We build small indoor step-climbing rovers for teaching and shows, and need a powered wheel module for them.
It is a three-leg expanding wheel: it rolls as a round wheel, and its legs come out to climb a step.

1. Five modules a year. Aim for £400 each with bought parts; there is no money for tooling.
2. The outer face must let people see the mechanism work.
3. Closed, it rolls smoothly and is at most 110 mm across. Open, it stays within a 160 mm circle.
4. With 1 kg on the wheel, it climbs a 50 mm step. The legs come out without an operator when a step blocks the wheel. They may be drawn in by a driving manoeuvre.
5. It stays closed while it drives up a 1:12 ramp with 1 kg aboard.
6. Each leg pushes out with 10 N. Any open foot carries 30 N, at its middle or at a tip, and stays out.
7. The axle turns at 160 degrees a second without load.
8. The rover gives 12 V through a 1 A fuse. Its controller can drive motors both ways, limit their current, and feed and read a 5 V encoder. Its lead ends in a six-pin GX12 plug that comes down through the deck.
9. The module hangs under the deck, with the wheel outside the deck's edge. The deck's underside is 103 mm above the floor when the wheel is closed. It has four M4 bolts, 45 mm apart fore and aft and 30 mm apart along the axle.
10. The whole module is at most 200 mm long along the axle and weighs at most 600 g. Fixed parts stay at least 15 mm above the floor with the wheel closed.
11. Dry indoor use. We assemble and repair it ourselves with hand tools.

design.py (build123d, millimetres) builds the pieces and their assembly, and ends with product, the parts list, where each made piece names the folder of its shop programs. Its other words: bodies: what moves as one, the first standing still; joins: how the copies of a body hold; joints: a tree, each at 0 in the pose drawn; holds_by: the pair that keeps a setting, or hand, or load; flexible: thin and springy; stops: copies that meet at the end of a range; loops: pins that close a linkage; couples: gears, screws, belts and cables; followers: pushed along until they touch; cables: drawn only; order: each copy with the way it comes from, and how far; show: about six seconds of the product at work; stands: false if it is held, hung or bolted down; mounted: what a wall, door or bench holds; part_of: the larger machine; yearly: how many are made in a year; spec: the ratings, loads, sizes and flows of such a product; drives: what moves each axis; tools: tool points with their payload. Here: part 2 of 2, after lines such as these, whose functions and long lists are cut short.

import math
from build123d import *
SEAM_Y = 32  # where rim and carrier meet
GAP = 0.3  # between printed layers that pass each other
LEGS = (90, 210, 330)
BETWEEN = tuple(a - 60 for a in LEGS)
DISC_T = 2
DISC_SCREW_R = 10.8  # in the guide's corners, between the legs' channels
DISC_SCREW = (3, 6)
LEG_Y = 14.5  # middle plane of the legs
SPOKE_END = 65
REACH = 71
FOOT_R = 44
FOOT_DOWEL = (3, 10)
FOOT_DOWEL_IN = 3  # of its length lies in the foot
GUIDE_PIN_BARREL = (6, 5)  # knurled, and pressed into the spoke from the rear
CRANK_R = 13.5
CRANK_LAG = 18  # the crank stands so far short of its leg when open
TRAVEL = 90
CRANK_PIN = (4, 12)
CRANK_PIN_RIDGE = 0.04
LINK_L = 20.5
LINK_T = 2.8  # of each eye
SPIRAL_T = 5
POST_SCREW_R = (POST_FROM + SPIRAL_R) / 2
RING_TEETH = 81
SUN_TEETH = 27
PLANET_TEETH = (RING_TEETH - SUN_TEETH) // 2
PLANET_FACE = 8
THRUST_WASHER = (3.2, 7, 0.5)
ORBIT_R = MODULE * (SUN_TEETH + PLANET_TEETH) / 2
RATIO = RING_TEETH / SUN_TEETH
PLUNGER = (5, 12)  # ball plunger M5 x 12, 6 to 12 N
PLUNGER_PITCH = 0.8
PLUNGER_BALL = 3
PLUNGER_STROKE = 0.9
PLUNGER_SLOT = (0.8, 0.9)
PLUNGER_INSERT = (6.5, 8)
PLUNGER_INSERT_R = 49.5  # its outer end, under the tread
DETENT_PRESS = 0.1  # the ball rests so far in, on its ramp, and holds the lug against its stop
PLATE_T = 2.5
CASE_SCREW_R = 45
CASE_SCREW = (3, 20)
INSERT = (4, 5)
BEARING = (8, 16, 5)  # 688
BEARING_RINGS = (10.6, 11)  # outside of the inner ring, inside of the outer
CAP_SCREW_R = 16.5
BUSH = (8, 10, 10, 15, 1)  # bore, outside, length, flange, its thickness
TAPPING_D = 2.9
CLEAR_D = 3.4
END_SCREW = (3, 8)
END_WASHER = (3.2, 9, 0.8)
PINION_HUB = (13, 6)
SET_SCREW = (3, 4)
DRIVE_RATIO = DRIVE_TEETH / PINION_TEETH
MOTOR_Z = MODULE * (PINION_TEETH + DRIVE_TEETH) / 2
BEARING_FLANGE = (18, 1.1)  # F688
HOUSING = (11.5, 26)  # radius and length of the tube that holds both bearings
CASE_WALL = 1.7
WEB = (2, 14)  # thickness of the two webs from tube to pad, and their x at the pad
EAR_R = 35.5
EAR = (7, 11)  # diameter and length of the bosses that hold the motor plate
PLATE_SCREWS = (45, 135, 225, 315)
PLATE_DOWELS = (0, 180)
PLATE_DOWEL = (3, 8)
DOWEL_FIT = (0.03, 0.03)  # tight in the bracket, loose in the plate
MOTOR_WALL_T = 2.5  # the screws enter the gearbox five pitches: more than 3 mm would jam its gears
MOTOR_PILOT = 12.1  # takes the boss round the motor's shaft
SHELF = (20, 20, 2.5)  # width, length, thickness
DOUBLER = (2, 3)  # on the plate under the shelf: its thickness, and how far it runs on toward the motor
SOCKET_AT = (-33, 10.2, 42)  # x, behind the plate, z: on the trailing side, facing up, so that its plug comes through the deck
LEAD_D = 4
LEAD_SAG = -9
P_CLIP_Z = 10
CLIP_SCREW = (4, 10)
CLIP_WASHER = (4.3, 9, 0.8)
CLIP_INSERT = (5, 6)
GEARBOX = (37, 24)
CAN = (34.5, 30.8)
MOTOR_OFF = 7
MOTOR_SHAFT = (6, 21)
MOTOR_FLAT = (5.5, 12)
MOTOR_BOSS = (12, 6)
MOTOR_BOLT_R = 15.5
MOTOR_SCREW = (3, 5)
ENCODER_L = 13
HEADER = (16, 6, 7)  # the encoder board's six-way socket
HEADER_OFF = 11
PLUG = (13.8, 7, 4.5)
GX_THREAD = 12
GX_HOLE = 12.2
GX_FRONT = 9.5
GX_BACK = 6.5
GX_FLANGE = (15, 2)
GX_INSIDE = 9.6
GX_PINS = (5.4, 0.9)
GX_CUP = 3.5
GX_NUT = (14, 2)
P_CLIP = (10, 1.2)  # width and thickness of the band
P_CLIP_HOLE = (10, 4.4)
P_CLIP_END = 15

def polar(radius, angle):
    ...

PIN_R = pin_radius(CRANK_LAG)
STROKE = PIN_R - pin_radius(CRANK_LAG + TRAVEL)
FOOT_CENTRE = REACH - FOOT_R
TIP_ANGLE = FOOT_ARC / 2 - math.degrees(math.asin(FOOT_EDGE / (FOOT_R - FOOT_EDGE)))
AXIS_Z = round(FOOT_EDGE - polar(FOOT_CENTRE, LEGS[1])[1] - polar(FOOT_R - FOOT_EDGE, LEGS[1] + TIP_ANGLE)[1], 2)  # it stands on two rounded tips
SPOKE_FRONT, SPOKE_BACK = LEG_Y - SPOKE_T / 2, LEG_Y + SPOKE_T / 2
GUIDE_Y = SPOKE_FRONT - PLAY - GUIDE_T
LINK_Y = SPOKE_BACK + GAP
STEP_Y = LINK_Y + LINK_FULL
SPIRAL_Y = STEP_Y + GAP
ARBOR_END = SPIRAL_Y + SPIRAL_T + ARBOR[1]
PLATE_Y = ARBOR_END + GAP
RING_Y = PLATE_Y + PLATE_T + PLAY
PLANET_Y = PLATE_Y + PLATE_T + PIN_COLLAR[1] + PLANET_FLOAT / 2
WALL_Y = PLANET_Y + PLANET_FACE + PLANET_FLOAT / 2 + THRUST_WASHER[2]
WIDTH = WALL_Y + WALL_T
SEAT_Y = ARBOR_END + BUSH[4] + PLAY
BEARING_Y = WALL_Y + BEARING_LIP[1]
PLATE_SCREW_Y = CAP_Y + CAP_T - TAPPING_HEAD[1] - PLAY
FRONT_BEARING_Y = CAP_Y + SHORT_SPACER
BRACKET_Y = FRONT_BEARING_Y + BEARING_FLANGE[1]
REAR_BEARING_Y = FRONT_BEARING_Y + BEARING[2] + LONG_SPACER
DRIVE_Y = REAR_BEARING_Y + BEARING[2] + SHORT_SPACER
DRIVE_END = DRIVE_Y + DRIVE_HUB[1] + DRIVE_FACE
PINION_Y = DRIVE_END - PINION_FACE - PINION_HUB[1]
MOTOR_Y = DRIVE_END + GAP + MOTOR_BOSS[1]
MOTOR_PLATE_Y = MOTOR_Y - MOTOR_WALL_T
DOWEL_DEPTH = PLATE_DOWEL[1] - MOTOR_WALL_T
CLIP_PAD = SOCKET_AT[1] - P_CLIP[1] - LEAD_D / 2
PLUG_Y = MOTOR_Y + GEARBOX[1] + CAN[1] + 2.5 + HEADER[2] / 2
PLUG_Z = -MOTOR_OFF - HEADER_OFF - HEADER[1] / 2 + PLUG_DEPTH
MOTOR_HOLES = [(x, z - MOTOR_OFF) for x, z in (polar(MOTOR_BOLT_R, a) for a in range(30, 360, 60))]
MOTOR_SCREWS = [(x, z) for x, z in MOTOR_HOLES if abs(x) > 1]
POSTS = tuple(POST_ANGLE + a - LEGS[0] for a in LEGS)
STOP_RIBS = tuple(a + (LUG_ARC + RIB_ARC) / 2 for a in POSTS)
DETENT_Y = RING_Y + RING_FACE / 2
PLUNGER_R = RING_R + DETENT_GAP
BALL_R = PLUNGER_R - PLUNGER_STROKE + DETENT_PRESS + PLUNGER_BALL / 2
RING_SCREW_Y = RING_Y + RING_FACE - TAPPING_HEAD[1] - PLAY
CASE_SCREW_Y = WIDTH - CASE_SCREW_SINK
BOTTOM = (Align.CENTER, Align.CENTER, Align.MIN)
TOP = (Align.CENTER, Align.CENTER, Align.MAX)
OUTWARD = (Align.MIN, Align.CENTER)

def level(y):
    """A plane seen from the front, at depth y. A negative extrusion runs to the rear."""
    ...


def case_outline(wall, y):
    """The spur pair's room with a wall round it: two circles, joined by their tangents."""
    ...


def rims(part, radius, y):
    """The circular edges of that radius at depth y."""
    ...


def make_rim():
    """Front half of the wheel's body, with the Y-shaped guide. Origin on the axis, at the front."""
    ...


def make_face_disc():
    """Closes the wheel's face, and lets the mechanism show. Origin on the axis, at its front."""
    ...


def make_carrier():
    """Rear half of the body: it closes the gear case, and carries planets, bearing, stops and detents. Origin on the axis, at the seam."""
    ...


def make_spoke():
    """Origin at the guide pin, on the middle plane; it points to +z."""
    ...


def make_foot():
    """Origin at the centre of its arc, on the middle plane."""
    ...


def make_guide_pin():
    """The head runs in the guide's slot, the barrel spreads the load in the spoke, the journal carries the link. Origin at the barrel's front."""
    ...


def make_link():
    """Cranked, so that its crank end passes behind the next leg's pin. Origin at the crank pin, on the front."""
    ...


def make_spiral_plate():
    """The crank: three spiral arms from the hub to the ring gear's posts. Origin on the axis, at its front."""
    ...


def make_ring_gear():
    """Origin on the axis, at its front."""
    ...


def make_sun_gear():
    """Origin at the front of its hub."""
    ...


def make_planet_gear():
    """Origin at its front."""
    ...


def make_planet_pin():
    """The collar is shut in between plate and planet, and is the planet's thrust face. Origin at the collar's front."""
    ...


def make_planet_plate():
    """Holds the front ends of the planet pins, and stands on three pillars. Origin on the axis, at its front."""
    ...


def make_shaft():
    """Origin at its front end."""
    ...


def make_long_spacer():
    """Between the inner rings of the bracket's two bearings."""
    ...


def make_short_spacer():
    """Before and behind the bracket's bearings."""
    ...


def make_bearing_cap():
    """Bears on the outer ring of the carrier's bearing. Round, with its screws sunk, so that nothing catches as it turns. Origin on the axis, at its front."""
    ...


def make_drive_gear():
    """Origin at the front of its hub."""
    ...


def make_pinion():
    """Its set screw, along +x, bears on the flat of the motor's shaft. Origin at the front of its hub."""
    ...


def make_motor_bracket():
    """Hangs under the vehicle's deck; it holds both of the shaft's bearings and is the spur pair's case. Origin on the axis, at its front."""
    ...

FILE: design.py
def make_motor_plate():
    """Closes the gear case, and carries motor, socket and lead. Origin on the axis, at its front."""
    x, behind, z = SOCKET_AT
    width, length, thickness = SHELF
    edge, top = x - width / 2, z + thickness
    with BuildPart() as plate:
        extrude(case_outline(CASE_WALL, 0), amount=MOTOR_WALL_T, dir=(0, 1, 0))
        with BuildSketch(level(0)):
            with Locations(*(polar(EAR_R, a) for a in PLATE_SCREWS + PLATE_DOWELS)):
                Circle(EAR[0] / 2)
            Polygon((0, 0), (0, top), (edge, top), (edge, z - length / 2), (-EAR_R - 1, 0), align=None)
        extrude(amount=-MOTOR_WALL_T)
        # shelf of a GX12 socket
        with BuildSketch(Plane.XY.offset(z)) as shelf:
            with Locations((x, 0)):
                Rectangle(width, MOTOR_WALL_T + length, align=(Align.CENTER, Align.MIN))
            fillet(shelf.vertices().group_by(Axis.Y)[-1], 4)
            with Locations((x, MOTOR_WALL_T + behind)):
                Circle(GX_HOLE / 2, mode=Mode.SUBTRACT)
        extrude(amount=thickness)
        # two gussets on a doubler carry a hand's push or pull on the plug
        with BuildSketch(level(MOTOR_WALL_T)):
            inside = edge + width + DOUBLER[1]
            Polygon((inside, z), (edge, z), (edge, z - length / 2), (x, P_CLIP_Z), (inside, P_CLIP_Z), align=None)
            with Locations(polar(EAR_R, PLATE_SCREWS[1])):
                Circle(EAR[0] / 2, mode=Mode.SUBTRACT)
        extrude(amount=-DOUBLER[0])
        with BuildSketch(Plane.YZ.offset(edge), Plane.YZ.offset(edge + width - WEB[0])):
            Polygon((MOTOR_WALL_T, z), (MOTOR_WALL_T, z - length / 2), (length - 2, z), align=None)
        extrude(amount=WEB[0])
        # pad of the lead's clip
        with BuildSketch(level(MOTOR_WALL_T)):
            with Locations((x - 3, P_CLIP_Z)):
                RectangleRounded(P_CLIP_END + 3.5, P_CLIP[0] + 1, 2, align=OUTWARD)
        extrude(amount=-CLIP_PAD)
        with Locations(Pos(x + P_CLIP_HOLE[0], MOTOR_WALL_T + CLIP_PAD, P_CLIP_Z) * Rot(-90, 0, 0)):
            CounterSinkHole(CLIP_INSERT[0] / 2, CLIP_INSERT[0] / 2 + GAP, CLIP_INSERT[1] + 2, 90)
        # face of a 37 mm gear motor; its pilot and the dowels set the gears' centre distance
        with BuildSketch(level(0)):
            with Locations((0, MOTOR_Z)):
                Circle(MOTOR_PILOT / 2)
                with Locations(*MOTOR_SCREWS):
                    Circle(CLEAR_D / 2)
            with Locations(*(polar(EAR_R, a) for a in PLATE_SCREWS)):
                Circle(CLEAR_D / 2)
            with Locations(*(polar(EAR_R, a) for a in PLATE_DOWELS)):
                Circle((PLATE_DOWEL[0] + DOWEL_FIT[1]) / 2)
        extrude(amount=-MOTOR_WALL_T, mode=Mode.SUBTRACT)
        chamfer(rims(plate, MOTOR_PILOT / 2, MOTOR_WALL_T) + rims(plate, (PLATE_DOWEL[0] + DOWEL_FIT[1]) / 2, 0), GAP)
    return plate.part


# ---- Bought parts


def make_tube(bore, outside, length):
    with BuildPart() as part:
        Cylinder(outside / 2, length, align=BOTTOM)
        Hole(bore / 2)
    return part.part


def make_dowel(d, length):
    with BuildPart() as pin:
        Cylinder(d / 2, length, align=BOTTOM)
        chamfer(pin.edges().filter_by(GeomType.CIRCLE), d / 10)
    return pin.part


def make_crank_pin():
    """Grooved pin, DIN 1474: its plain end carries the link; the other half goes in first, and its ridges bite into the spiral plate."""
    d, length = CRANK_PIN
    with BuildPart() as pin:
        add(make_dowel(d, length))
        with BuildSketch(Plane.XY.offset(length / 2)):
            with PolarLocations(d / 4 + CRANK_PIN_RIDGE, 3):
                Circle(d / 4)
        extrude(amount=0.4 * length)
    return pin.part


def make_pan_screw(d, length):
    head, height = 2 * d, 0.775 * d
    with BuildPart() as screw:
        Cylinder(head / 2, height, align=BOTTOM)
        fillet(screw.edges().group_by(Axis.Z)[-1], 0.55 * height)
        Cylinder(d / 2, length, align=TOP)
        chamfer(screw.edges().group_by(Axis.Z)[0], d / 10)
        with BuildSketch(Plane.XY.offset(height)):
            Rectangle(d, d / 4)
            Rectangle(d / 4, d)
        extrude(amount=-0.55 * height, mode=Mode.SUBTRACT)
    return screw.part


def make_cap_screw(d, length):
    head, key = 5.5, 2.5
    with BuildPart() as screw:
        Cylinder(head / 2, d, align=BOTTOM)
        Cylinder(d / 2, length, align=TOP)
        chamfer(screw.edges().group_by(Axis.Z)[0] + screw.edges().group_by(Axis.Z)[-1], d / 10)
        with BuildSketch(Plane.XY.offset(d)):
            RegularPolygon(key / 2, 6, major_radius=False)
        extrude(amount=-0.55 * d, mode=Mode.SUBTRACT)
    return screw.part


def make_button_screw(d, length):
    head, height, key = 1.9 * d, 0.55 * d, 2
    with BuildPart() as screw:
        Cylinder(head / 2, height, align=BOTTOM)
        fillet(screw.edges().group_by(Axis.Z)[-1], 0.8 * height)
        Cylinder(d / 2, length, align=TOP)
        chamfer(screw.edges().group_by(Axis.Z)[0], d / 10)
        with BuildSketch(Plane.XY.offset(height)):
            RegularPolygon(key / 2, 6, major_radius=False)
        extrude(amount=-0.65 * height, mode=Mode.SUBTRACT)
    return screw.part


def make_set_screw(d, length):
    with BuildPart() as screw:
        Cylinder(d / 2, length, align=TOP)
        chamfer(screw.edges().group_by(Axis.Z)[0], 0.12 * d)
        with BuildSketch():
            RegularPolygon(d / 4, 6, major_radius=False)
        extrude(amount=-d / 2, mode=Mode.SUBTRACT)
    return screw.part


def make_tapping_screw(d, length):
    head, height = 1.9 * d, 0.83 * d
    with BuildPart() as screw:
        Cylinder(head / 2, height, align=BOTTOM)
        fillet(screw.edges().group_by(Axis.Z)[-1], height / 2)
        Cylinder(d / 2, length, align=TOP)
        chamfer(screw.edges().group_by(Axis.Z)[0], 0.8 * d, 0.4 * d, reference=screw.faces().filter_by(GeomType.CYLINDER).sort_by(Axis.Z)[0])
        with BuildSketch(Plane.XY.offset(height)):
            Rectangle(d, d / 4)
            Rectangle(d / 4, d)
        extrude(amount=-0.55 * height, mode=Mode.SUBTRACT)
    return screw.part


def make_bearing_inner():
    return make_tube(BEARING[0], BEARING_RINGS[0], BEARING[2])


def make_bearing_outer():
    with BuildPart() as ring:
        Cylinder(BEARING[1] / 2, BEARING[2], align=BOTTOM)
        chamfer(ring.edges().filter_by(GeomType.CIRCLE), 0.3)
        Hole(BEARING_RINGS[1] / 2)
    return ring.part


def make_flanged_outer():
    with BuildPart() as ring:
        Cylinder(BEARING[1] / 2, BEARING[2], align=BOTTOM)
        chamfer(ring.edges().group_by(Axis.Z)[-1], 0.3)
        Cylinder(BEARING_FLANGE[0] / 2, BEARING_FLANGE[1], align=BOTTOM)
        Hole(BEARING_RINGS[1] / 2)
    return ring.part


def make_plunger():
    """Its nose lies on z = 0, the ball stands out toward +z."""
    d, length = PLUNGER
    r = PLUNGER_BALL / 2
    lip = 0.12 * r
    with BuildPart() as body:
        Cylinder(d / 2, length, align=TOP)
        chamfer(body.edges().filter_by(GeomType.CIRCLE), 0.08 * d)
        Cylinder(math.sqrt(r**2 - (r - PLUNGER_STROKE - lip) ** 2) + 0.02, lip, align=TOP, mode=Mode.SUBTRACT)  # rolled in, keeps the ball
        with Locations((0, 0, -lip)):
            Cylinder(r + 0.05, 0.6 * length, align=TOP, mode=Mode.SUBTRACT)  # room for the spring
        with Locations((0, 0, -length)):
            Box(2 * d, *PLUNGER_SLOT, align=BOTTOM, mode=Mode.SUBTRACT)
    return body.part


def make_plunger_ball():
    with BuildPart() as ball:
        with Locations((0, 0, PLUNGER_STROKE - PLUNGER_BALL / 2)):
            Sphere(PLUNGER_BALL / 2)
    return ball.part


def make_bush():
    bore, outside, length, flange, thickness = BUSH
    with BuildPart() as bush:
        Cylinder(outside / 2, length - thickness, align=TOP)
        chamfer(bush.edges().group_by(Axis.Z)[0], 0.4)
        Cylinder(flange / 2, thickness, align=BOTTOM)
        Hole(bore / 2)
    return bush.part


def make_insert(thread, outside, length):
    with BuildPart() as insert:
        Cylinder(outside / 2, length, align=TOP)
        Hole(thread / 2)
    return insert.part


def make_gear_motor():
    """Its face on z = 0, the shaft's axis is z, the gearbox's middle lies toward -y."""
    end = -GEARBOX[1] - CAN[1]
    with BuildPart() as motor:
        with Locations((0, -MOTOR_OFF, 0)):
            Cylinder(GEARBOX[0] / 2, 3, align=TOP)
            Cylinder(GEARBOX[0] / 2 - 0.3, GEARBOX[1], align=TOP)
            with Locations((0, 0, 1 - GEARBOX[1])):
                Cylinder(GEARBOX[0] / 2, 1, align=TOP)
            with Locations((0, 0, -GEARBOX[1])):
                Cylinder(CAN[0] / 2, CAN[1], align=TOP)
            with PolarLocations(MOTOR_BOLT_R, 6, 30):
                Cylinder(MOTOR_SCREW[0] / 2, 6, mode=Mode.SUBTRACT)
        fillet(motor.edges().filter_by(GeomType.CIRCLE).group_by(Axis.Z)[0], 2)
        Cylinder(MOTOR_BOSS[0] / 2, MOTOR_BOSS[1], align=BOTTOM)
        Cylinder(MOTOR_SHAFT[0] / 2 + 0.03, 2 * MOTOR_BOSS[1], mode=Mode.SUBTRACT)
        with Locations((0, -MOTOR_OFF, end)):
            Cylinder(5, 2.5, align=TOP)  # rear bearing
            with GridLocations(22, 0, 2, 1):
                Box(0.5, 3, 6, align=TOP)  # terminals
        with Locations((0, -MOTOR_OFF, end - 2.5)):
            Cylinder(CAN[0] / 2 - 1, 1.6, align=TOP)  # encoder board
            Cylinder(7, ENCODER_L - 2.5, align=TOP)  # magnet wheel
            with Locations((0, -HEADER_OFF, 0)):
                Box(*HEADER, align=TOP)
        with Locations((0, PLUG_Z, MOTOR_Y - PLUG_Y - 0.5)):
            Box(*PLUG, align=(Align.CENTER, Align.MAX, Align.CENTER), mode=Mode.SUBTRACT)
            with Locations((0, 0, -PLUG[2] / 2)):
                Box(3, PLUG[1], 2, align=(Align.CENTER, Align.MAX, Align.CENTER), mode=Mode.SUBTRACT)  # keyway
    return motor.part


def make_motor_shaft():
    d, length = MOTOR_SHAFT
    with BuildPart() as shaft:
        with Locations((0, 0, length)):
            Cylinder(d / 2, length + MOTOR_BOSS[1] - 0.1, align=TOP)
        chamfer(shaft.edges().group_by(Axis.Z)[-1], 0.5)
        with Locations((0, MOTOR_FLAT[0] - d / 2, length - MOTOR_FLAT[1])):
            Box(d, d, MOTOR_FLAT[1], align=(Align.CENTER, Align.MIN, Align.MIN), mode=Mode.SUBTRACT)
    return shaft.part


def make_motor_plug():
    """Six-way 2 mm plug with its key; origin at its nose, the lead leaves toward -z."""
    with BuildPart() as plug:
        Box(PLUG[0] + 0.04, PLUG[2], PLUG[1], align=TOP)  # held by friction
        with Locations((0, PLUG[2] / 2, 0)):
            Box(2.6, 1.2, PLUG[1], align=TOP)
    return plug.part


def make_socket():
    """The panel's back lies on z = 0; the plug comes from +z."""
    with BuildPart() as socket:
        Cylinder(GX_THREAD / 2, GX_BACK, align=TOP)
        Cylinder(GX_FLANGE[0] / 2, GX_FLANGE[1], align=TOP)
        Cylinder(GX_THREAD / 2, GX_FRONT, align=BOTTOM)
        chamfer(socket.edges().group_by(Axis.Z)[-1], 0.4)
        with BuildSketch(Plane.XY.offset(1)):
            Circle(GX_INSIDE / 2)
            with Locations((0, GX_INSIDE / 2)):
                Rectangle(2.2, 1.2)  # keyway
        extrude(amount=GX_FRONT, mode=Mode.SUBTRACT)
        with BuildSketch(Plane.XY.offset(-GX_BACK - GX_CUP)):
            Circle(GX_PINS[1] / 2)
            with PolarLocations(GX_PINS[0] / 2, 5, 126):
                Circle(GX_PINS[1] / 2)
        extrude(amount=GX_CUP + GX_BACK + GX_FRONT - 2)
    return socket.part


def make_socket_nut():
    with BuildPart() as nut:
        with BuildSketch():
            RegularPolygon(GX_NUT[0] / 2, 6, major_radius=False)
            Circle(GX_THREAD / 2, mode=Mode.SUBTRACT)
        extrude(amount=GX_NUT[1])
    return nut.part


def make_p_clip():
    """The lower leg lies on z = 0, the lead runs along y."""
    width, t = P_CLIP
    loop, bend = (LEAD_D + t) / 2, 1 + t / 2
    middle, upper = loop + t / 2, 1.5 * t + 0.2
    fall = math.degrees(math.asin((middle - upper - bend) / (loop + bend)))
    knee = polar(loop + bend, fall)[0]
    with BuildPart() as clip:
        with BuildLine(Plane.XZ) as path:
            Line((P_CLIP_END, t / 2), (0, t / 2))
            CenterArc((0, middle), loop, -90, -270 - fall)
            CenterArc((knee, upper + bend), bend, 180 - fall, 90 + fall)
            Line((knee, upper), (P_CLIP_END, upper))
        with BuildSketch(Plane((P_CLIP_END, 0, t / 2), (0, 1, 0), (-1, 0, 0))):
            Rectangle(width, t)
        sweep(path=path.line)
        with Locations((P_CLIP_HOLE[0], 0)):
            Hole(P_CLIP_HOLE[1] / 2)
        fillet(clip.edges().filter_by(Axis.Z).group_by(Axis.X)[-1], 0.4 * width)
    return clip.part


# ---- Places


def at(y, radius=0, angle=0):
    """Depth y, at a radius and angle from the wheel's axis; the piece's +x points outward."""
    return Pos(0, y, AXIS_Z) * Rot(0, -angle, 0) * Pos(radius, 0, 0)


def point(y, radius=0, angle=0):
    return list(at(y, radius, angle).position)


REARWARD, FORWARD, OUT, INWARD = Rot(-90, 0, 0), Rot(90, 0, 0), Rot(0, 90, 0), Rot(0, -90, 0)  # where a piece's +z points
LINK_LEAN = math.degrees(math.asin(polar(CRANK_R, CRANK_LAG)[1] / LINK_L))
MOTOR_AT = at(MOTOR_Y, MOTOR_Z, 90) * Rot(0, 90, 0) * FORWARD
SOCKET = at(MOTOR_Y) * Pos(*SOCKET_AT)
P_CLIP_AT = at(MOTOR_Y) * Pos(SOCKET_AT[0], CLIP_PAD, P_CLIP_Z) * REARWARD
P_CLIP_TOP = 2 * P_CLIP[1] + 0.2

if __name__ == "__main__":
    spoke, foot, guide_pin, link, planet = make_spoke(), make_foot(), make_guide_pin(), make_link(), make_planet_gear()
    foot_dowel, crank_pin, planet_pin, washer = make_dowel(*FOOT_DOWEL), make_crank_pin(), make_planet_pin(), make_tube(*THRUST_WASHER)
    inner, flanged, insert = make_bearing_inner(), make_flanged_outer(), make_insert(CASE_SCREW[0], *INSERT)
    plunger, ball, plunger_insert = make_plunger(), make_plunger_ball(), make_insert(PLUNGER[0], *PLUNGER_INSERT)
    short_spacer, plate_dowel = make_short_spacer(), make_dowel(*PLATE_DOWEL)
    case_screw, motor_screw, disc_screw = make_cap_screw(*CASE_SCREW), make_cap_screw(*MOTOR_SCREW), make_button_screw(*DISC_SCREW)
    long_screw, short_screw = (make_tapping_screw(TAPPING_D, length) for length in (16, 9.5))
    axle_bearings = (at(FRONT_BEARING_Y) * REARWARD, at(REAR_BEARING_Y + BEARING[2]) * FORWARD)
    assembly = Compound(children=[
        at(BRACKET_Y) * make_motor_bracket(),  # Motor bracket-1
        at(0) * make_rim(),  # Rim-1
        at(SEAM_Y) * make_carrier(),  # Carrier-1
        *[at(SEAM_Y, CASE_SCREW_R, a) * REARWARD * insert for a in LEGS],  # Insert
        *[at(CASE_SCREW_Y, CASE_SCREW_R, a) * REARWARD * case_screw for a in LEGS],  # Case screw
        *[at(GUIDE_Y, DISC_SCREW_R, a) * FORWARD * insert for a in BETWEEN],  # Disc insert
        at(GUIDE_Y - DISC_T) * make_face_disc(),  # Face disc-1
        *[at(GUIDE_Y - DISC_T, DISC_SCREW_R, a) * FORWARD * disc_screw for a in BETWEEN],  # Disc screw
        *[at(LEG_Y, PIN_R, a) * OUT * spoke for a in LEGS],  # Spoke
        *[at(LEG_Y, FOOT_CENTRE, a) * OUT * foot for a in LEGS],  # Foot
        *[at(LEG_Y, SPOKE_END + FOOT_DOWEL_IN - FOOT_DOWEL[1], a) * OUT * foot_dowel for a in LEGS],  # Foot dowel
        *[at(SPOKE_BACK - GUIDE_PIN_BARREL[1], PIN_R, a) * REARWARD * guide_pin for a in LEGS],  # Guide pin
        *[at(LINK_Y, CRANK_R, a - CRANK_LAG) * Rot(0, -CRANK_LAG - LINK_LEAN, 0) * link for a in LEGS],  # Link
        at(SPIRAL_Y) * make_spiral_plate(),  # Spiral plate-1
        *[at(ARBOR_END - CRANK_PIN[1], CRANK_R, a - CRANK_LAG) * REARWARD * crank_pin for a in LEGS],  # Crank pin
        at(ARBOR_END) * REARWARD * make_bush(),  # Bush-1
        at(RING_Y) * make_ring_gear(),  # Ring gear-1
        *[at(RING_SCREW_Y, POST_SCREW_R, a) * REARWARD * long_screw for a in POSTS],  # Ring screw
        *[at(DETENT_Y, PLUNGER_INSERT_R, a) * OUT * plunger_insert for a in STOP_RIBS],  # Detent insert
        *[at(DETENT_Y, PLUNGER_R, a) * INWARD * plunger for a in STOP_RIBS],  # Detent plunger
        *[at(DETENT_Y, PLUNGER_R + DETENT_PRESS, a) * INWARD * ball for a in STOP_RIBS],  # Detent ball
        at(PLATE_Y) * make_planet_plate(),  # Planet plate-1
        *[at(PLATE_Y + PLATE_T, ORBIT_R, a) * REARWARD * planet_pin for a in LEGS],  # Planet pin
        *[at(WALL_Y - THRUST_WASHER[2], ORBIT_R, a) * REARWARD * washer for a in LEGS],  # Thrust washer
        *[at(PLANET_Y, ORBIT_R, a) * REARWARD * planet for a in LEGS],  # Planet gear
        at(SEAT_Y, 0, LEGS[0]) * REARWARD * make_sun_gear(),  # Sun gear-1
        at(GUIDE_Y, 0, LEGS[0]) * REARWARD * make_shaft(),  # Shaft-1
        at(BEARING_Y) * REARWARD * inner,  # Bearing inner ring-1
        at(BEARING_Y) * REARWARD * make_bearing_outer(),  # Bearing outer ring-1
        at(WIDTH) * make_bearing_cap(),  # Bearing cap-1
        *[at(PLATE_SCREW_Y, CAP_SCREW_R, a) * REARWARD * long_screw for a in BETWEEN],  # Plate screw
        *[place * inner for place in axle_bearings],  # Axle bearing inner ring
        *[place * flanged for place in axle_bearings],  # Axle bearing outer ring
        *[at(y) * FORWARD * short_spacer for y in (FRONT_BEARING_Y, DRIVE_Y)],  # Short spacer
        at(REAR_BEARING_Y) * FORWARD * make_long_spacer(),  # Long spacer-1
        at(DRIVE_Y, 0, 270) * REARWARD * make_drive_gear(),  # Drive gear-1
        at(DRIVE_END) * REARWARD * make_tube(*END_WASHER),  # End washer-1
        at(DRIVE_END + END_WASHER[2]) * REARWARD * make_button_screw(*END_SCREW),  # End screw-1
        at(PINION_Y, MOTOR_Z, 90) * REARWARD * make_pinion(),  # Pinion-1
        at(PINION_Y + PINION_HUB[1] / 2, MOTOR_Z + MOTOR_FLAT[0] - MOTOR_SHAFT[0] / 2 + SET_SCREW[1], 90) * OUT * make_set_screw(*SET_SCREW),  # Set screw-1
        at(MOTOR_PLATE_Y) * make_motor_plate(),  # Motor plate-1
        *[at(MOTOR_PLATE_Y - DOWEL_DEPTH, EAR_R, a) * REARWARD * plate_dowel for a in PLATE_DOWELS],  # Motor plate dowel
        *[at(MOTOR_Y, EAR_R, a) * REARWARD * short_screw for a in PLATE_SCREWS],  # Motor plate screw
        MOTOR_AT * make_gear_motor(),  # Gear motor-1
        MOTOR_AT * make_motor_shaft(),  # Motor shaft-1
        *[MOTOR_AT * Pos(x, z, MOTOR_WALL_T) * motor_screw for x, z in MOTOR_SCREWS],  # Motor screw
        Pos(0, PLUG_Y + 0.5, AXIS_Z + MOTOR_Z + PLUG_Z) * make_motor_plug(),  # Motor plug-1
        SOCKET * make_socket(),  # Socket-1
        SOCKET * Pos(0, 0, SHELF[2]) * make_socket_nut(),  # Socket nut-1
        P_CLIP_AT * make_p_clip(),  # P-clip-1
        P_CLIP_AT * Pos(P_CLIP_HOLE[0], 0, 0) * make_insert(CLIP_SCREW[0], *CLIP_INSERT),  # Clip insert-1
        P_CLIP_AT * Pos(P_CLIP_HOLE[0], 0, P_CLIP_TOP) * make_tube(*CLIP_WASHER),  # Clip washer-1
        P_CLIP_AT * Pos(P_CLIP_HOLE[0], 0, P_CLIP_TOP + CLIP_WASHER[2]) * make_pan_screw(*CLIP_SCREW),  # Clip screw-1
    ])


def copies(name, *numbers):
    return [f"{name}-{n}" for n in numbers or (1, 2, 3)]


def made(folder, material, finish):
    return {"folder": folder, "material": material, "finish": finish}


ORANGE, CLEAR = "#ee6414 plastic", "frosted clear #d2bcb8"
AXIS, REAR, FRONT, UP = [0, 1, 0], [0, 1, 0], [0, -1, 0], [0, 0, 1]
MOTOR = "gear motor 37 mm, 12 V, 100 rpm, 0.35 N m, encoder"
DETENT = "ball plunger M5 x 12, slot, steel, 6 to 12 N"
AXLE_BEARING = "flanged ball bearing F688ZZ, 8 x 16 x 5, flange 18"
EACH, DETENTS = list(enumerate(LEGS, 1)), list(enumerate(STOP_RIBS, 1))
RATED, LIMIT = 1.26, 1.4  # N m at the shaft
FOOT_TIP = list((at(LEG_Y, FOOT_CENTRE, LEGS[1]) * Rot(0, -TIP_ANGLE, 0) * Pos(FOOT_R, 0, 0)).position)


def outward(angle):
    x, z = polar(1, angle)
    return [x, 0, z]


def leg(n):
    return [f"Spoke-{n}", f"Foot-{n}", f"Foot dowel-{n}", f"Guide pin-{n}"]


product = {
    "name": "Three-leg expanding wheel",
    "yearly": 5,
    "pieces": {
        "Rim": made("rim", "resin", CLEAR),
        "Face disc": made("face_disc", "polycarbonate", "clear plastic"),
        "Carrier": made("carrier", "resin", ORANGE),
        "Foot": made("foot", "resin", CLEAR),
        "Spoke": made("spoke", "PLA", ORANGE),
        "Guide pin": made("guide_pin", "stainless steel 303", "stainless steel"),
        "Link": made("link", "aluminium 6061-T6", "#ee6414 anodised aluminium"),
        "Spiral plate": made("spiral_plate", "PLA", ORANGE),
        "Ring gear": made("ring_gear", "resin", ORANGE),  # teeth too fine for the filament printer's nozzle: resin
        "Sun gear": made("sun_gear", "acetal (POM)", ORANGE),
        "Planet gear": made("planet_gear", "acetal (POM)", ORANGE),
        "Planet pin": made("planet_pin", "stainless steel 303", "stainless steel"),
        "Planet plate": made("planet_plate", "PETG", "#9a9799 plastic"),
        "Shaft": made("shaft", "steel C45", "blackened steel"),
        "Long spacer": made("long_spacer", "aluminium 6061-T6", "aluminium"),
        "Short spacer": made("short_spacer", "aluminium 6061-T6", "aluminium"),
        "Bearing cap": made("bearing_cap", "resin", ORANGE),
        "Drive gear": made("drive_gear", "acetal (POM)", ORANGE),
        "Pinion": made("pinion", "aluminium 6061-T6", "aluminium"),
        "Motor plate": made("motor_plate", "PETG", ORANGE),
        "Motor bracket": made("motor_bracket", "PETG", ORANGE),
        "Insert": {"bought": "bond-in brass insert M3 x 5, 4 across, grooved", "material": "brass", "finish": "brass", "grams": 0.25,
                   "threads": [{"male": False, "d": CASE_SCREW[0], "pitch": 0.5, "from": [0, 0, 0], "to": [0, 0, -INSERT[1]]}]},
        "Case screw": {"bought": "ISO4762 M3x20"},  # all metric screws have a nylon locking patch
        "Motor screw": {"bought": "ISO4762 M3x5"},
        "Set screw": {"bought": "ISO4026 M3x4"},
        "End screw": {"bought": "ISO7380 M3x8"},
        "Disc screw": {"bought": "ISO7380 M3x6"},
        "Disc insert": {"bought": "bond-in brass insert M3 x 5, 4 across, grooved", "material": "brass", "finish": "brass", "grams": 0.25,
                        "threads": [{"male": False, "d": DISC_SCREW[0], "pitch": 0.5, "from": [0, 0, 0], "to": [0, 0, -INSERT[1]]}]},
        "End washer": {"bought": "large washer M3, 3.2 x 9 x 0.8, steel, ISO 7093", "material": "mild steel", "finish": "zinc steel", "grams": 0.35},
        "Ring screw": {"bought": "TAPPING 2.9x16"},
        "Plate screw": {"bought": "TAPPING 2.9x16"},
        "Motor plate screw": {"bought": "TAPPING 2.9x9.5"},
        "Motor plate dowel": {"bought": "ISO2338 3x8"},
        "Clip screw": {"bought": "ISO7045 M4x10"},
        "Clip washer": {"bought": "ISO7089 M4"},
        "Clip insert": {"bought": "INSERT M4x6"},
        "Foot dowel": {"bought": "ISO2338 3x10"},
        "Crank pin": {"bought": "half-length reverse-taper grooved pin 4 x 12, steel, DIN 1474", "material": "steel", "finish": "steel", "grams": 1.2},
        "Detent insert": {"bought": "bond-in brass insert M5 x 8, 6.5 across, grooved", "material": "brass", "finish": "brass", "grams": 1,
                          "threads": [{"male": False, "d": PLUNGER[0], "pitch": PLUNGER_PITCH, "from": [0, 0, 0], "to": [0, 0, -PLUNGER_INSERT[1]]}]},
        "Detent plunger": {"bought": DETENT, "material": "mild steel", "finish": "blackened steel", "grams": 1.4,
                           "threads": [{"male": True, "d": PLUNGER[0], "pitch": PLUNGER_PITCH, "from": [0, 0, -PLUNGER[1]], "to": [0, 0, 0]}]},
        "Detent ball": {"bought": DETENT, "material": "hardened steel", "finish": "steel", "grams": 0.11},
        "Axle bearing inner ring": {"bought": AXLE_BEARING, "material": "bearing steel", "finish": "steel", "grams": 1.5},
        "Axle bearing outer ring": {"bought": AXLE_BEARING, "material": "bearing steel", "finish": "steel", "grams": 3},
        "Bearing inner ring": {"bought": "BEARING 688"},
        "Bearing outer ring": {"bought": "BEARING 688"},
        "Thrust washer": {"bought": "ptfe washer M3, 3.2 x 7 x 0.5", "material": "ptfe", "finish": "white plastic", "grams": 0.033},
        "Bush": {"bought": "flanged plain bush 8 x 10 x 10, flange 15, plastic", "material": "filled pa6 with solid lubricant", "finish": "dark grey plastic", "grams": 0.55},
        "Gear motor": {"bought": MOTOR, "material": "steel", "finish": "zinc steel", "grams": 170,
                       "threads": [{"male": False, "d": MOTOR_SCREW[0], "pitch": 0.5, "from": [x, y, 0], "to": [x, y, -3]} for x, y in MOTOR_HOLES]},
        "Motor shaft": {"bought": MOTOR, "material": "steel", "finish": "steel", "grams": 7},
        "Motor plug": {"bought": "JST PH plug, 6 ways, 2 A, on the motor's lead", "material": "pa66", "finish": "white plastic", "grams": 0.4},
        "Socket": {"bought": "GX12 panel socket, 6 pins, 125 V, 3 A", "material": "zinc alloy, nickel plated", "finish": "nickel", "grams": 6.3,
                   "threads": [{"male": True, "d": GX_THREAD, "pitch": 1, "from": [0, 0, 0], "to": [0, 0, GX_FRONT]}]},
        "Socket nut": {"bought": "panel nut M12 x 1 of the GX12 socket", "material": "brass, nickel plated", "finish": "nickel", "grams": 1,
                       "threads": [{"male": False, "d": GX_THREAD, "pitch": 1, "from": [0, 0, 0], "to": [0, 0, GX_NUT[1]]}]},
        "P-clip": {"bought": "nylon P-clip 4 mm, 10 wide, M4, black", "material": "pa6", "finish": "black plastic", "grams": 0.55, "flexible": True},
    },
    "bodies": {
        "bracket": ["Motor bracket-1"],
        "rotor": ["Motor shaft-1", "Pinion-1", "Set screw-1"],
        "shaft": ["Shaft-1", "Sun gear-1", "Bearing inner ring-1", *copies("Axle bearing inner ring", 1, 2), "Long spacer-1", *copies("Short spacer", 1, 2),
                  "Drive gear-1", "End washer-1", "End screw-1"],
        "body": ["Rim-1", "Face disc-1", *copies("Disc insert"), *copies("Disc screw"), "Carrier-1", *copies("Insert"), *copies("Case screw"), "Planet plate-1", *copies("Planet pin"), *copies("Thrust washer"),
                 "Bearing outer ring-1", "Bearing cap-1", *copies("Plate screw"), *copies("Detent insert"), *copies("Detent plunger")],
        **{f"ball {n}": [f"Detent ball-{n}"] for n, _ in DETENTS},
        "crank": ["Spiral plate-1", *copies("Crank pin"), "Bush-1", "Ring gear-1", *copies("Ring screw")],
        **{f"planet {n}": [f"Planet gear-{n}"] for n, _ in EACH},
        **{f"link {n}": [f"Link-{n}"] for n, _ in EACH},
        **{f"leg {n}": leg(n) for n, _ in EACH},
    },
    # The bearings' outer rings are pushed in, and held by the cap or by their flanges. The planet pins are shut in by their collars.
    "joins": [
        *([f"Insert-{n}", "Rim-1", "glue"] for n, _ in EACH),
        *([f"Disc insert-{n}", "Rim-1", "glue"] for n, _ in EACH),
        *([f"Detent insert-{n}", "Carrier-1", "glue"] for n, _ in DETENTS),
        *([f"Guide pin-{n}", f"Spoke-{n}", "press"] for n, _ in EACH),
        *([f"Foot dowel-{n}", f"Spoke-{n}", "glue"] for n, _ in EACH),
        *([f"Foot-{n}", f"Foot dowel-{n}", "glue"] for n, _ in EACH),
        *([f"Foot-{n}", f"Spoke-{n}", "glue"] for n, _ in EACH),
        *([f"Crank pin-{n}", "Spiral plate-1", "press"] for n, _ in EACH),
        ["Bush-1", "Spiral plate-1", "press"],
        ["Clip insert-1", "Motor plate-1", "press"],  # knurled, and melted in
        *([dowel, "Motor bracket-1", "press"] for dowel in copies("Motor plate dowel", 1, 2)),
        ["Motor plug-1", "Gear motor-1", "press"],  # the friction lock of a JST PH plug
    ],
    "joints": [
        {"name": "wheel", "type": "hinge", "on": "bracket", "moves": "shaft", "at": point(BRACKET_Y + HOUSING[1] / 2), "axis": AXIS},
        {"name": "rotor", "type": "hinge", "on": "bracket", "moves": "rotor", "at": point(MOTOR_Y, MOTOR_Z, 90), "axis": AXIS},
        {"name": "unwind", "type": "hinge", "on": "shaft", "moves": "body", "at": point(BEARING_Y + BEARING[2] / 2), "axis": AXIS, "range": [0, RATIO * TRAVEL],
         "holds_by": ["Detent ball-1", "Ring gear-1"]},
        *({"name": f"ball {n}", "type": "slide", "on": "body", "moves": f"ball {n}", "at": point(DETENT_Y, BALL_R, a), "axis": outward(a),
           "range": [-DETENT_PRESS, PLUNGER_STROKE - DETENT_PRESS]} for n, a in DETENTS),
        {"name": "crank", "type": "hinge", "on": "body", "moves": "crank", "at": point(SPIRAL_Y + SPIRAL_T), "axis": AXIS, "range": [0, TRAVEL]},
        *({"name": f"planet {n}", "type": "hinge", "on": "body", "moves": f"planet {n}", "at": point(PLANET_Y + PLANET_FACE / 2, ORBIT_R, a), "axis": AXIS} for n, a in EACH),
        *({"name": f"link {n}", "type": "hinge", "on": "crank", "moves": f"link {n}", "at": point(STEP_Y - LINK_T / 2, CRANK_R, a - CRANK_LAG), "axis": AXIS} for n, a in EACH),
        *({"name": f"leg {n}", "type": "slide", "on": "body", "moves": f"leg {n}", "at": point(LEG_Y, PIN_R, a), "axis": outward(a), "range": [-STROKE, 0]} for n, a in EACH),
    ],
    "loops": [{"between": [f"link {n}", f"leg {n}"], "at": point(LINK_Y + LINK_T / 2, PIN_R, a), "axis": AXIS} for n, a in EACH],

    "couples": [
        {"follows": "rotor", "drive": "wheel", "ratio": -DRIVE_RATIO, "between": ["Pinion-1", "Drive gear-1"]},
        *({"follows": f"planet {n}", "drive": "unwind", "ratio": SUN_TEETH / PLANET_TEETH, "between": [f"Planet gear-{n}", "Sun gear-1"]} for n, _ in EACH),
        {"follows": "crank", "drive": "planet 1", "ratio": PLANET_TEETH / RING_TEETH, "between": ["Ring gear-1", "Planet gear-1"]},
    ],
    "stops": [{"joint": "unwind", "at": end, "between": ["Ring gear-1", "Carrier-1"]} for end in (0, RATIO * TRAVEL)],
    "followers": [{"joint": f"ball {n}", "between": [f"Detent ball-{n}", "Ring gear-1"], "toward": -1} for n, _ in DETENTS],
    # The speed is that without load; the peak is at the driver's current limit.
    "drives": [{"joint": "wheel", "by": ["Gear motor-1", "Motor shaft-1"], "rated": RATED, "peak": LIMIT, "speed": 160, "brake": False}],
    "tools": [{"on": "Foot-1", "at": point(LEG_Y, REACH, LEGS[0]), "payload_kg": 1}],
    # One rail: 12 V from the vehicle's supply through a 1 A fuse, its stop button and a reversing driver. The motor takes 0.65 A at its rated torque (2 A at stall);
    # the driver chops at 0.72 A, which is the limit torque and 3 W of heat, and switches off when the encoder has stood for 2 s.
    # The encoder takes 5 V, 10 mA from the vehicle's controller and returns channels A and B.
    # One six-core lead (M+, M-, 5 V, 0 V, A, B) runs from the GX12 socket to the motor's plug. Nothing that turns is wired.
    "cables": [{"d": LEAD_D, "finish": "black rubber", "through": [
        ["bracket", [0, PLUG_Y + 0.5, AXIS_Z + MOTOR_Z + PLUG_Z - PLUG[1]], [0, 0, -1]],
        ["bracket", [SOCKET_AT[0] / 2, (PLUG_Y + SOCKET.position.Y) / 2, AXIS_Z + LEAD_SAG], [SOCKET_AT[0], SOCKET.position.Y - PLUG_Y, 0]],
        ["bracket", [SOCKET_AT[0], SOCKET.position.Y, AXIS_Z + P_CLIP_Z - P_CLIP[0] / 2], UP],
        ["bracket", list((SOCKET * Pos(0, 0, -GX_BACK - GX_CUP)).position), UP],
    ]}],
    "order": [
        {"put": ["Motor bracket-1"]},
        {"put": ["Axle bearing outer ring-1", "Axle bearing inner ring-1"], "from": FRONT, "travel": 15},
        {"put": copies("Motor plate dowel", 1, 2), "from": REAR, "travel": 15},
        # Nothing in the wheel is under load while it is built: the plungers go in last, from outside, with thread lock.
        {"group": "wheel", "steps": [
            {"put": ["Rim-1"]},
            {"put": copies("Insert"), "from": REAR, "travel": 10},
            {"put": copies("Disc insert"), "from": FRONT, "travel": 10},
            *(step for n, a in EACH for step in (
                {"group": f"leg {n}", "steps": [
                    {"put": [f"Spoke-{n}"]},
                    {"put": [f"Guide pin-{n}"], "from": REAR, "travel": 15},
                    {"put": [f"Foot dowel-{n}"], "from": outward(a), "travel": 12},
                    {"put": [f"Foot-{n}"], "from": outward(a), "travel": 12},
                ]},
                {"put": [f"@leg {n}"], "from": outward(a), "travel": 30})),
            {"put": copies("Link"), "from": REAR, "travel": 20},
            {"group": "crank", "steps": [
                {"put": ["Spiral plate-1"]},
                {"put": ["Bush-1"], "from": REAR, "travel": 20},
                {"put": copies("Crank pin"), "from": FRONT, "travel": 15},
            ]},
            {"put": ["@crank"], "from": REAR, "travel": 20},
            {"put": ["Shaft-1"], "from": REAR, "travel": 40},
            {"put": ["Planet plate-1"], "from": REAR, "travel": 80},
            {"put": copies("Planet pin"), "from": REAR, "travel": 25},
            {"put": ["Ring gear-1"], "from": REAR, "travel": 80},
            {"put": ["Sun gear-1"], "from": REAR, "travel": 80},
            {"put": copies("Planet gear"), "from": REAR, "travel": 80},
            {"put": copies("Ring screw"), "from": REAR, "travel": 25},  # tightened once the planets have centred the ring
            {"put": copies("Thrust washer"), "from": REAR, "travel": 15},
            {"group": "carrier", "steps": [
                {"put": ["Carrier-1"]},
                *({"put": [f"Detent insert-{n}"], "from": outward(a), "travel": 12} for n, a in DETENTS),
                {"put": ["Bearing outer ring-1", "Bearing inner ring-1"], "from": REAR, "travel": 10},
            ]},
            {"put": ["@carrier"], "from": REAR, "travel": 80},
            {"put": copies("Case screw"), "from": REAR, "travel": 30},
            {"put": ["Bearing cap-1"], "from": REAR, "travel": 60},
            {"put": copies("Plate screw"), "from": REAR, "travel": 25},
            {"put": ["Face disc-1"], "from": FRONT, "travel": 20},
            {"put": copies("Disc screw"), "from": FRONT, "travel": 20},
            *({"put": [f"Detent plunger-{n}", f"Detent ball-{n}"], "from": outward(a), "travel": 15} for n, a in DETENTS),
            {"put": ["Short spacer-1"], "from": REAR, "travel": 60},
        ]},
        {"put": ["@wheel"], "from": FRONT, "travel": 50},
        {"put": ["Long spacer-1"], "from": REAR, "travel": 50},
        {"put": ["Axle bearing outer ring-2", "Axle bearing inner ring-2"], "from": REAR, "travel": 30},
        {"put": ["Short spacer-2"], "from": REAR, "travel": 30},
        {"put": ["Drive gear-1"], "from": REAR, "travel": 30},
        {"put": ["End washer-1"], "from": REAR, "travel": 15},
        {"put": ["End screw-1"], "from": REAR, "travel": 20},
        {"group": "motor", "steps": [
            {"put": ["Motor plate-1"]},
            {"put": ["Socket-1"], "path": [[0, 0, -12], [0, 30, 0]]},
            {"put": ["Socket nut-1"], "from": UP, "travel": 20},
            {"put": ["Clip insert-1"], "from": REAR, "travel": 30},
            {"put": ["P-clip-1"], "from": REAR, "travel": 30},
            {"put": ["Clip washer-1"], "from": REAR, "travel": 30},
            {"put": ["Clip screw-1"], "from": REAR, "travel": 30},
            {"put": ["Gear motor-1", "Motor shaft-1"], "from": REAR, "travel": 45},
            {"put": copies("Motor screw", 1, 2, 3, 4), "from": FRONT, "travel": 30},
            {"put": ["Pinion-1"], "from": FRONT, "travel": 20},
            {"put": ["Set screw-1"], "from": UP, "travel": 15},
            {"put": ["Motor plug-1"], "from": [0, 0, -1], "travel": 8},
        ]},
        {"put": ["@motor"], "from": REAR, "travel": 30},
        {"put": copies("Motor plate screw", 1, 2, 3, 4), "from": REAR, "travel": 90},
    ],
    "show": [
        {"move": {"unwind": RATIO * TRAVEL, "wheel": -RATIO * TRAVEL}, "seconds": 1.8, "steady": True},
        {"move": {"wheel": 240 - RATIO * TRAVEL}, "seconds": 1.6, "steady": True},
        {"move": {"unwind": 0, "wheel": 240}, "seconds": 1.8, "steady": True},
        {"move": {"wheel": 360}, "seconds": 1.4},
    ],
    "stands": False,
    "mounted": ["Motor bracket-1"],
    "part_of": "step-climbing rover",
    "spec": {"grams": 550, "volts": 12,
             "work": [{"drive": "unwind", "by": "motor", "out": "leg 1", "travel": 21, "newtons": 10, "rated": 1000 * RATED}],
             "loads": [{"on": "Foot-1", "newtons": 30, "way": [0, 0, -1], "at": point(LEG_Y, REACH, LEGS[0])},
                       {"on": "Foot-2", "newtons": 30, "way": UP, "at": FOOT_TIP},
                       {"joint": "wheel", "newton_metres": LIMIT}]},
}
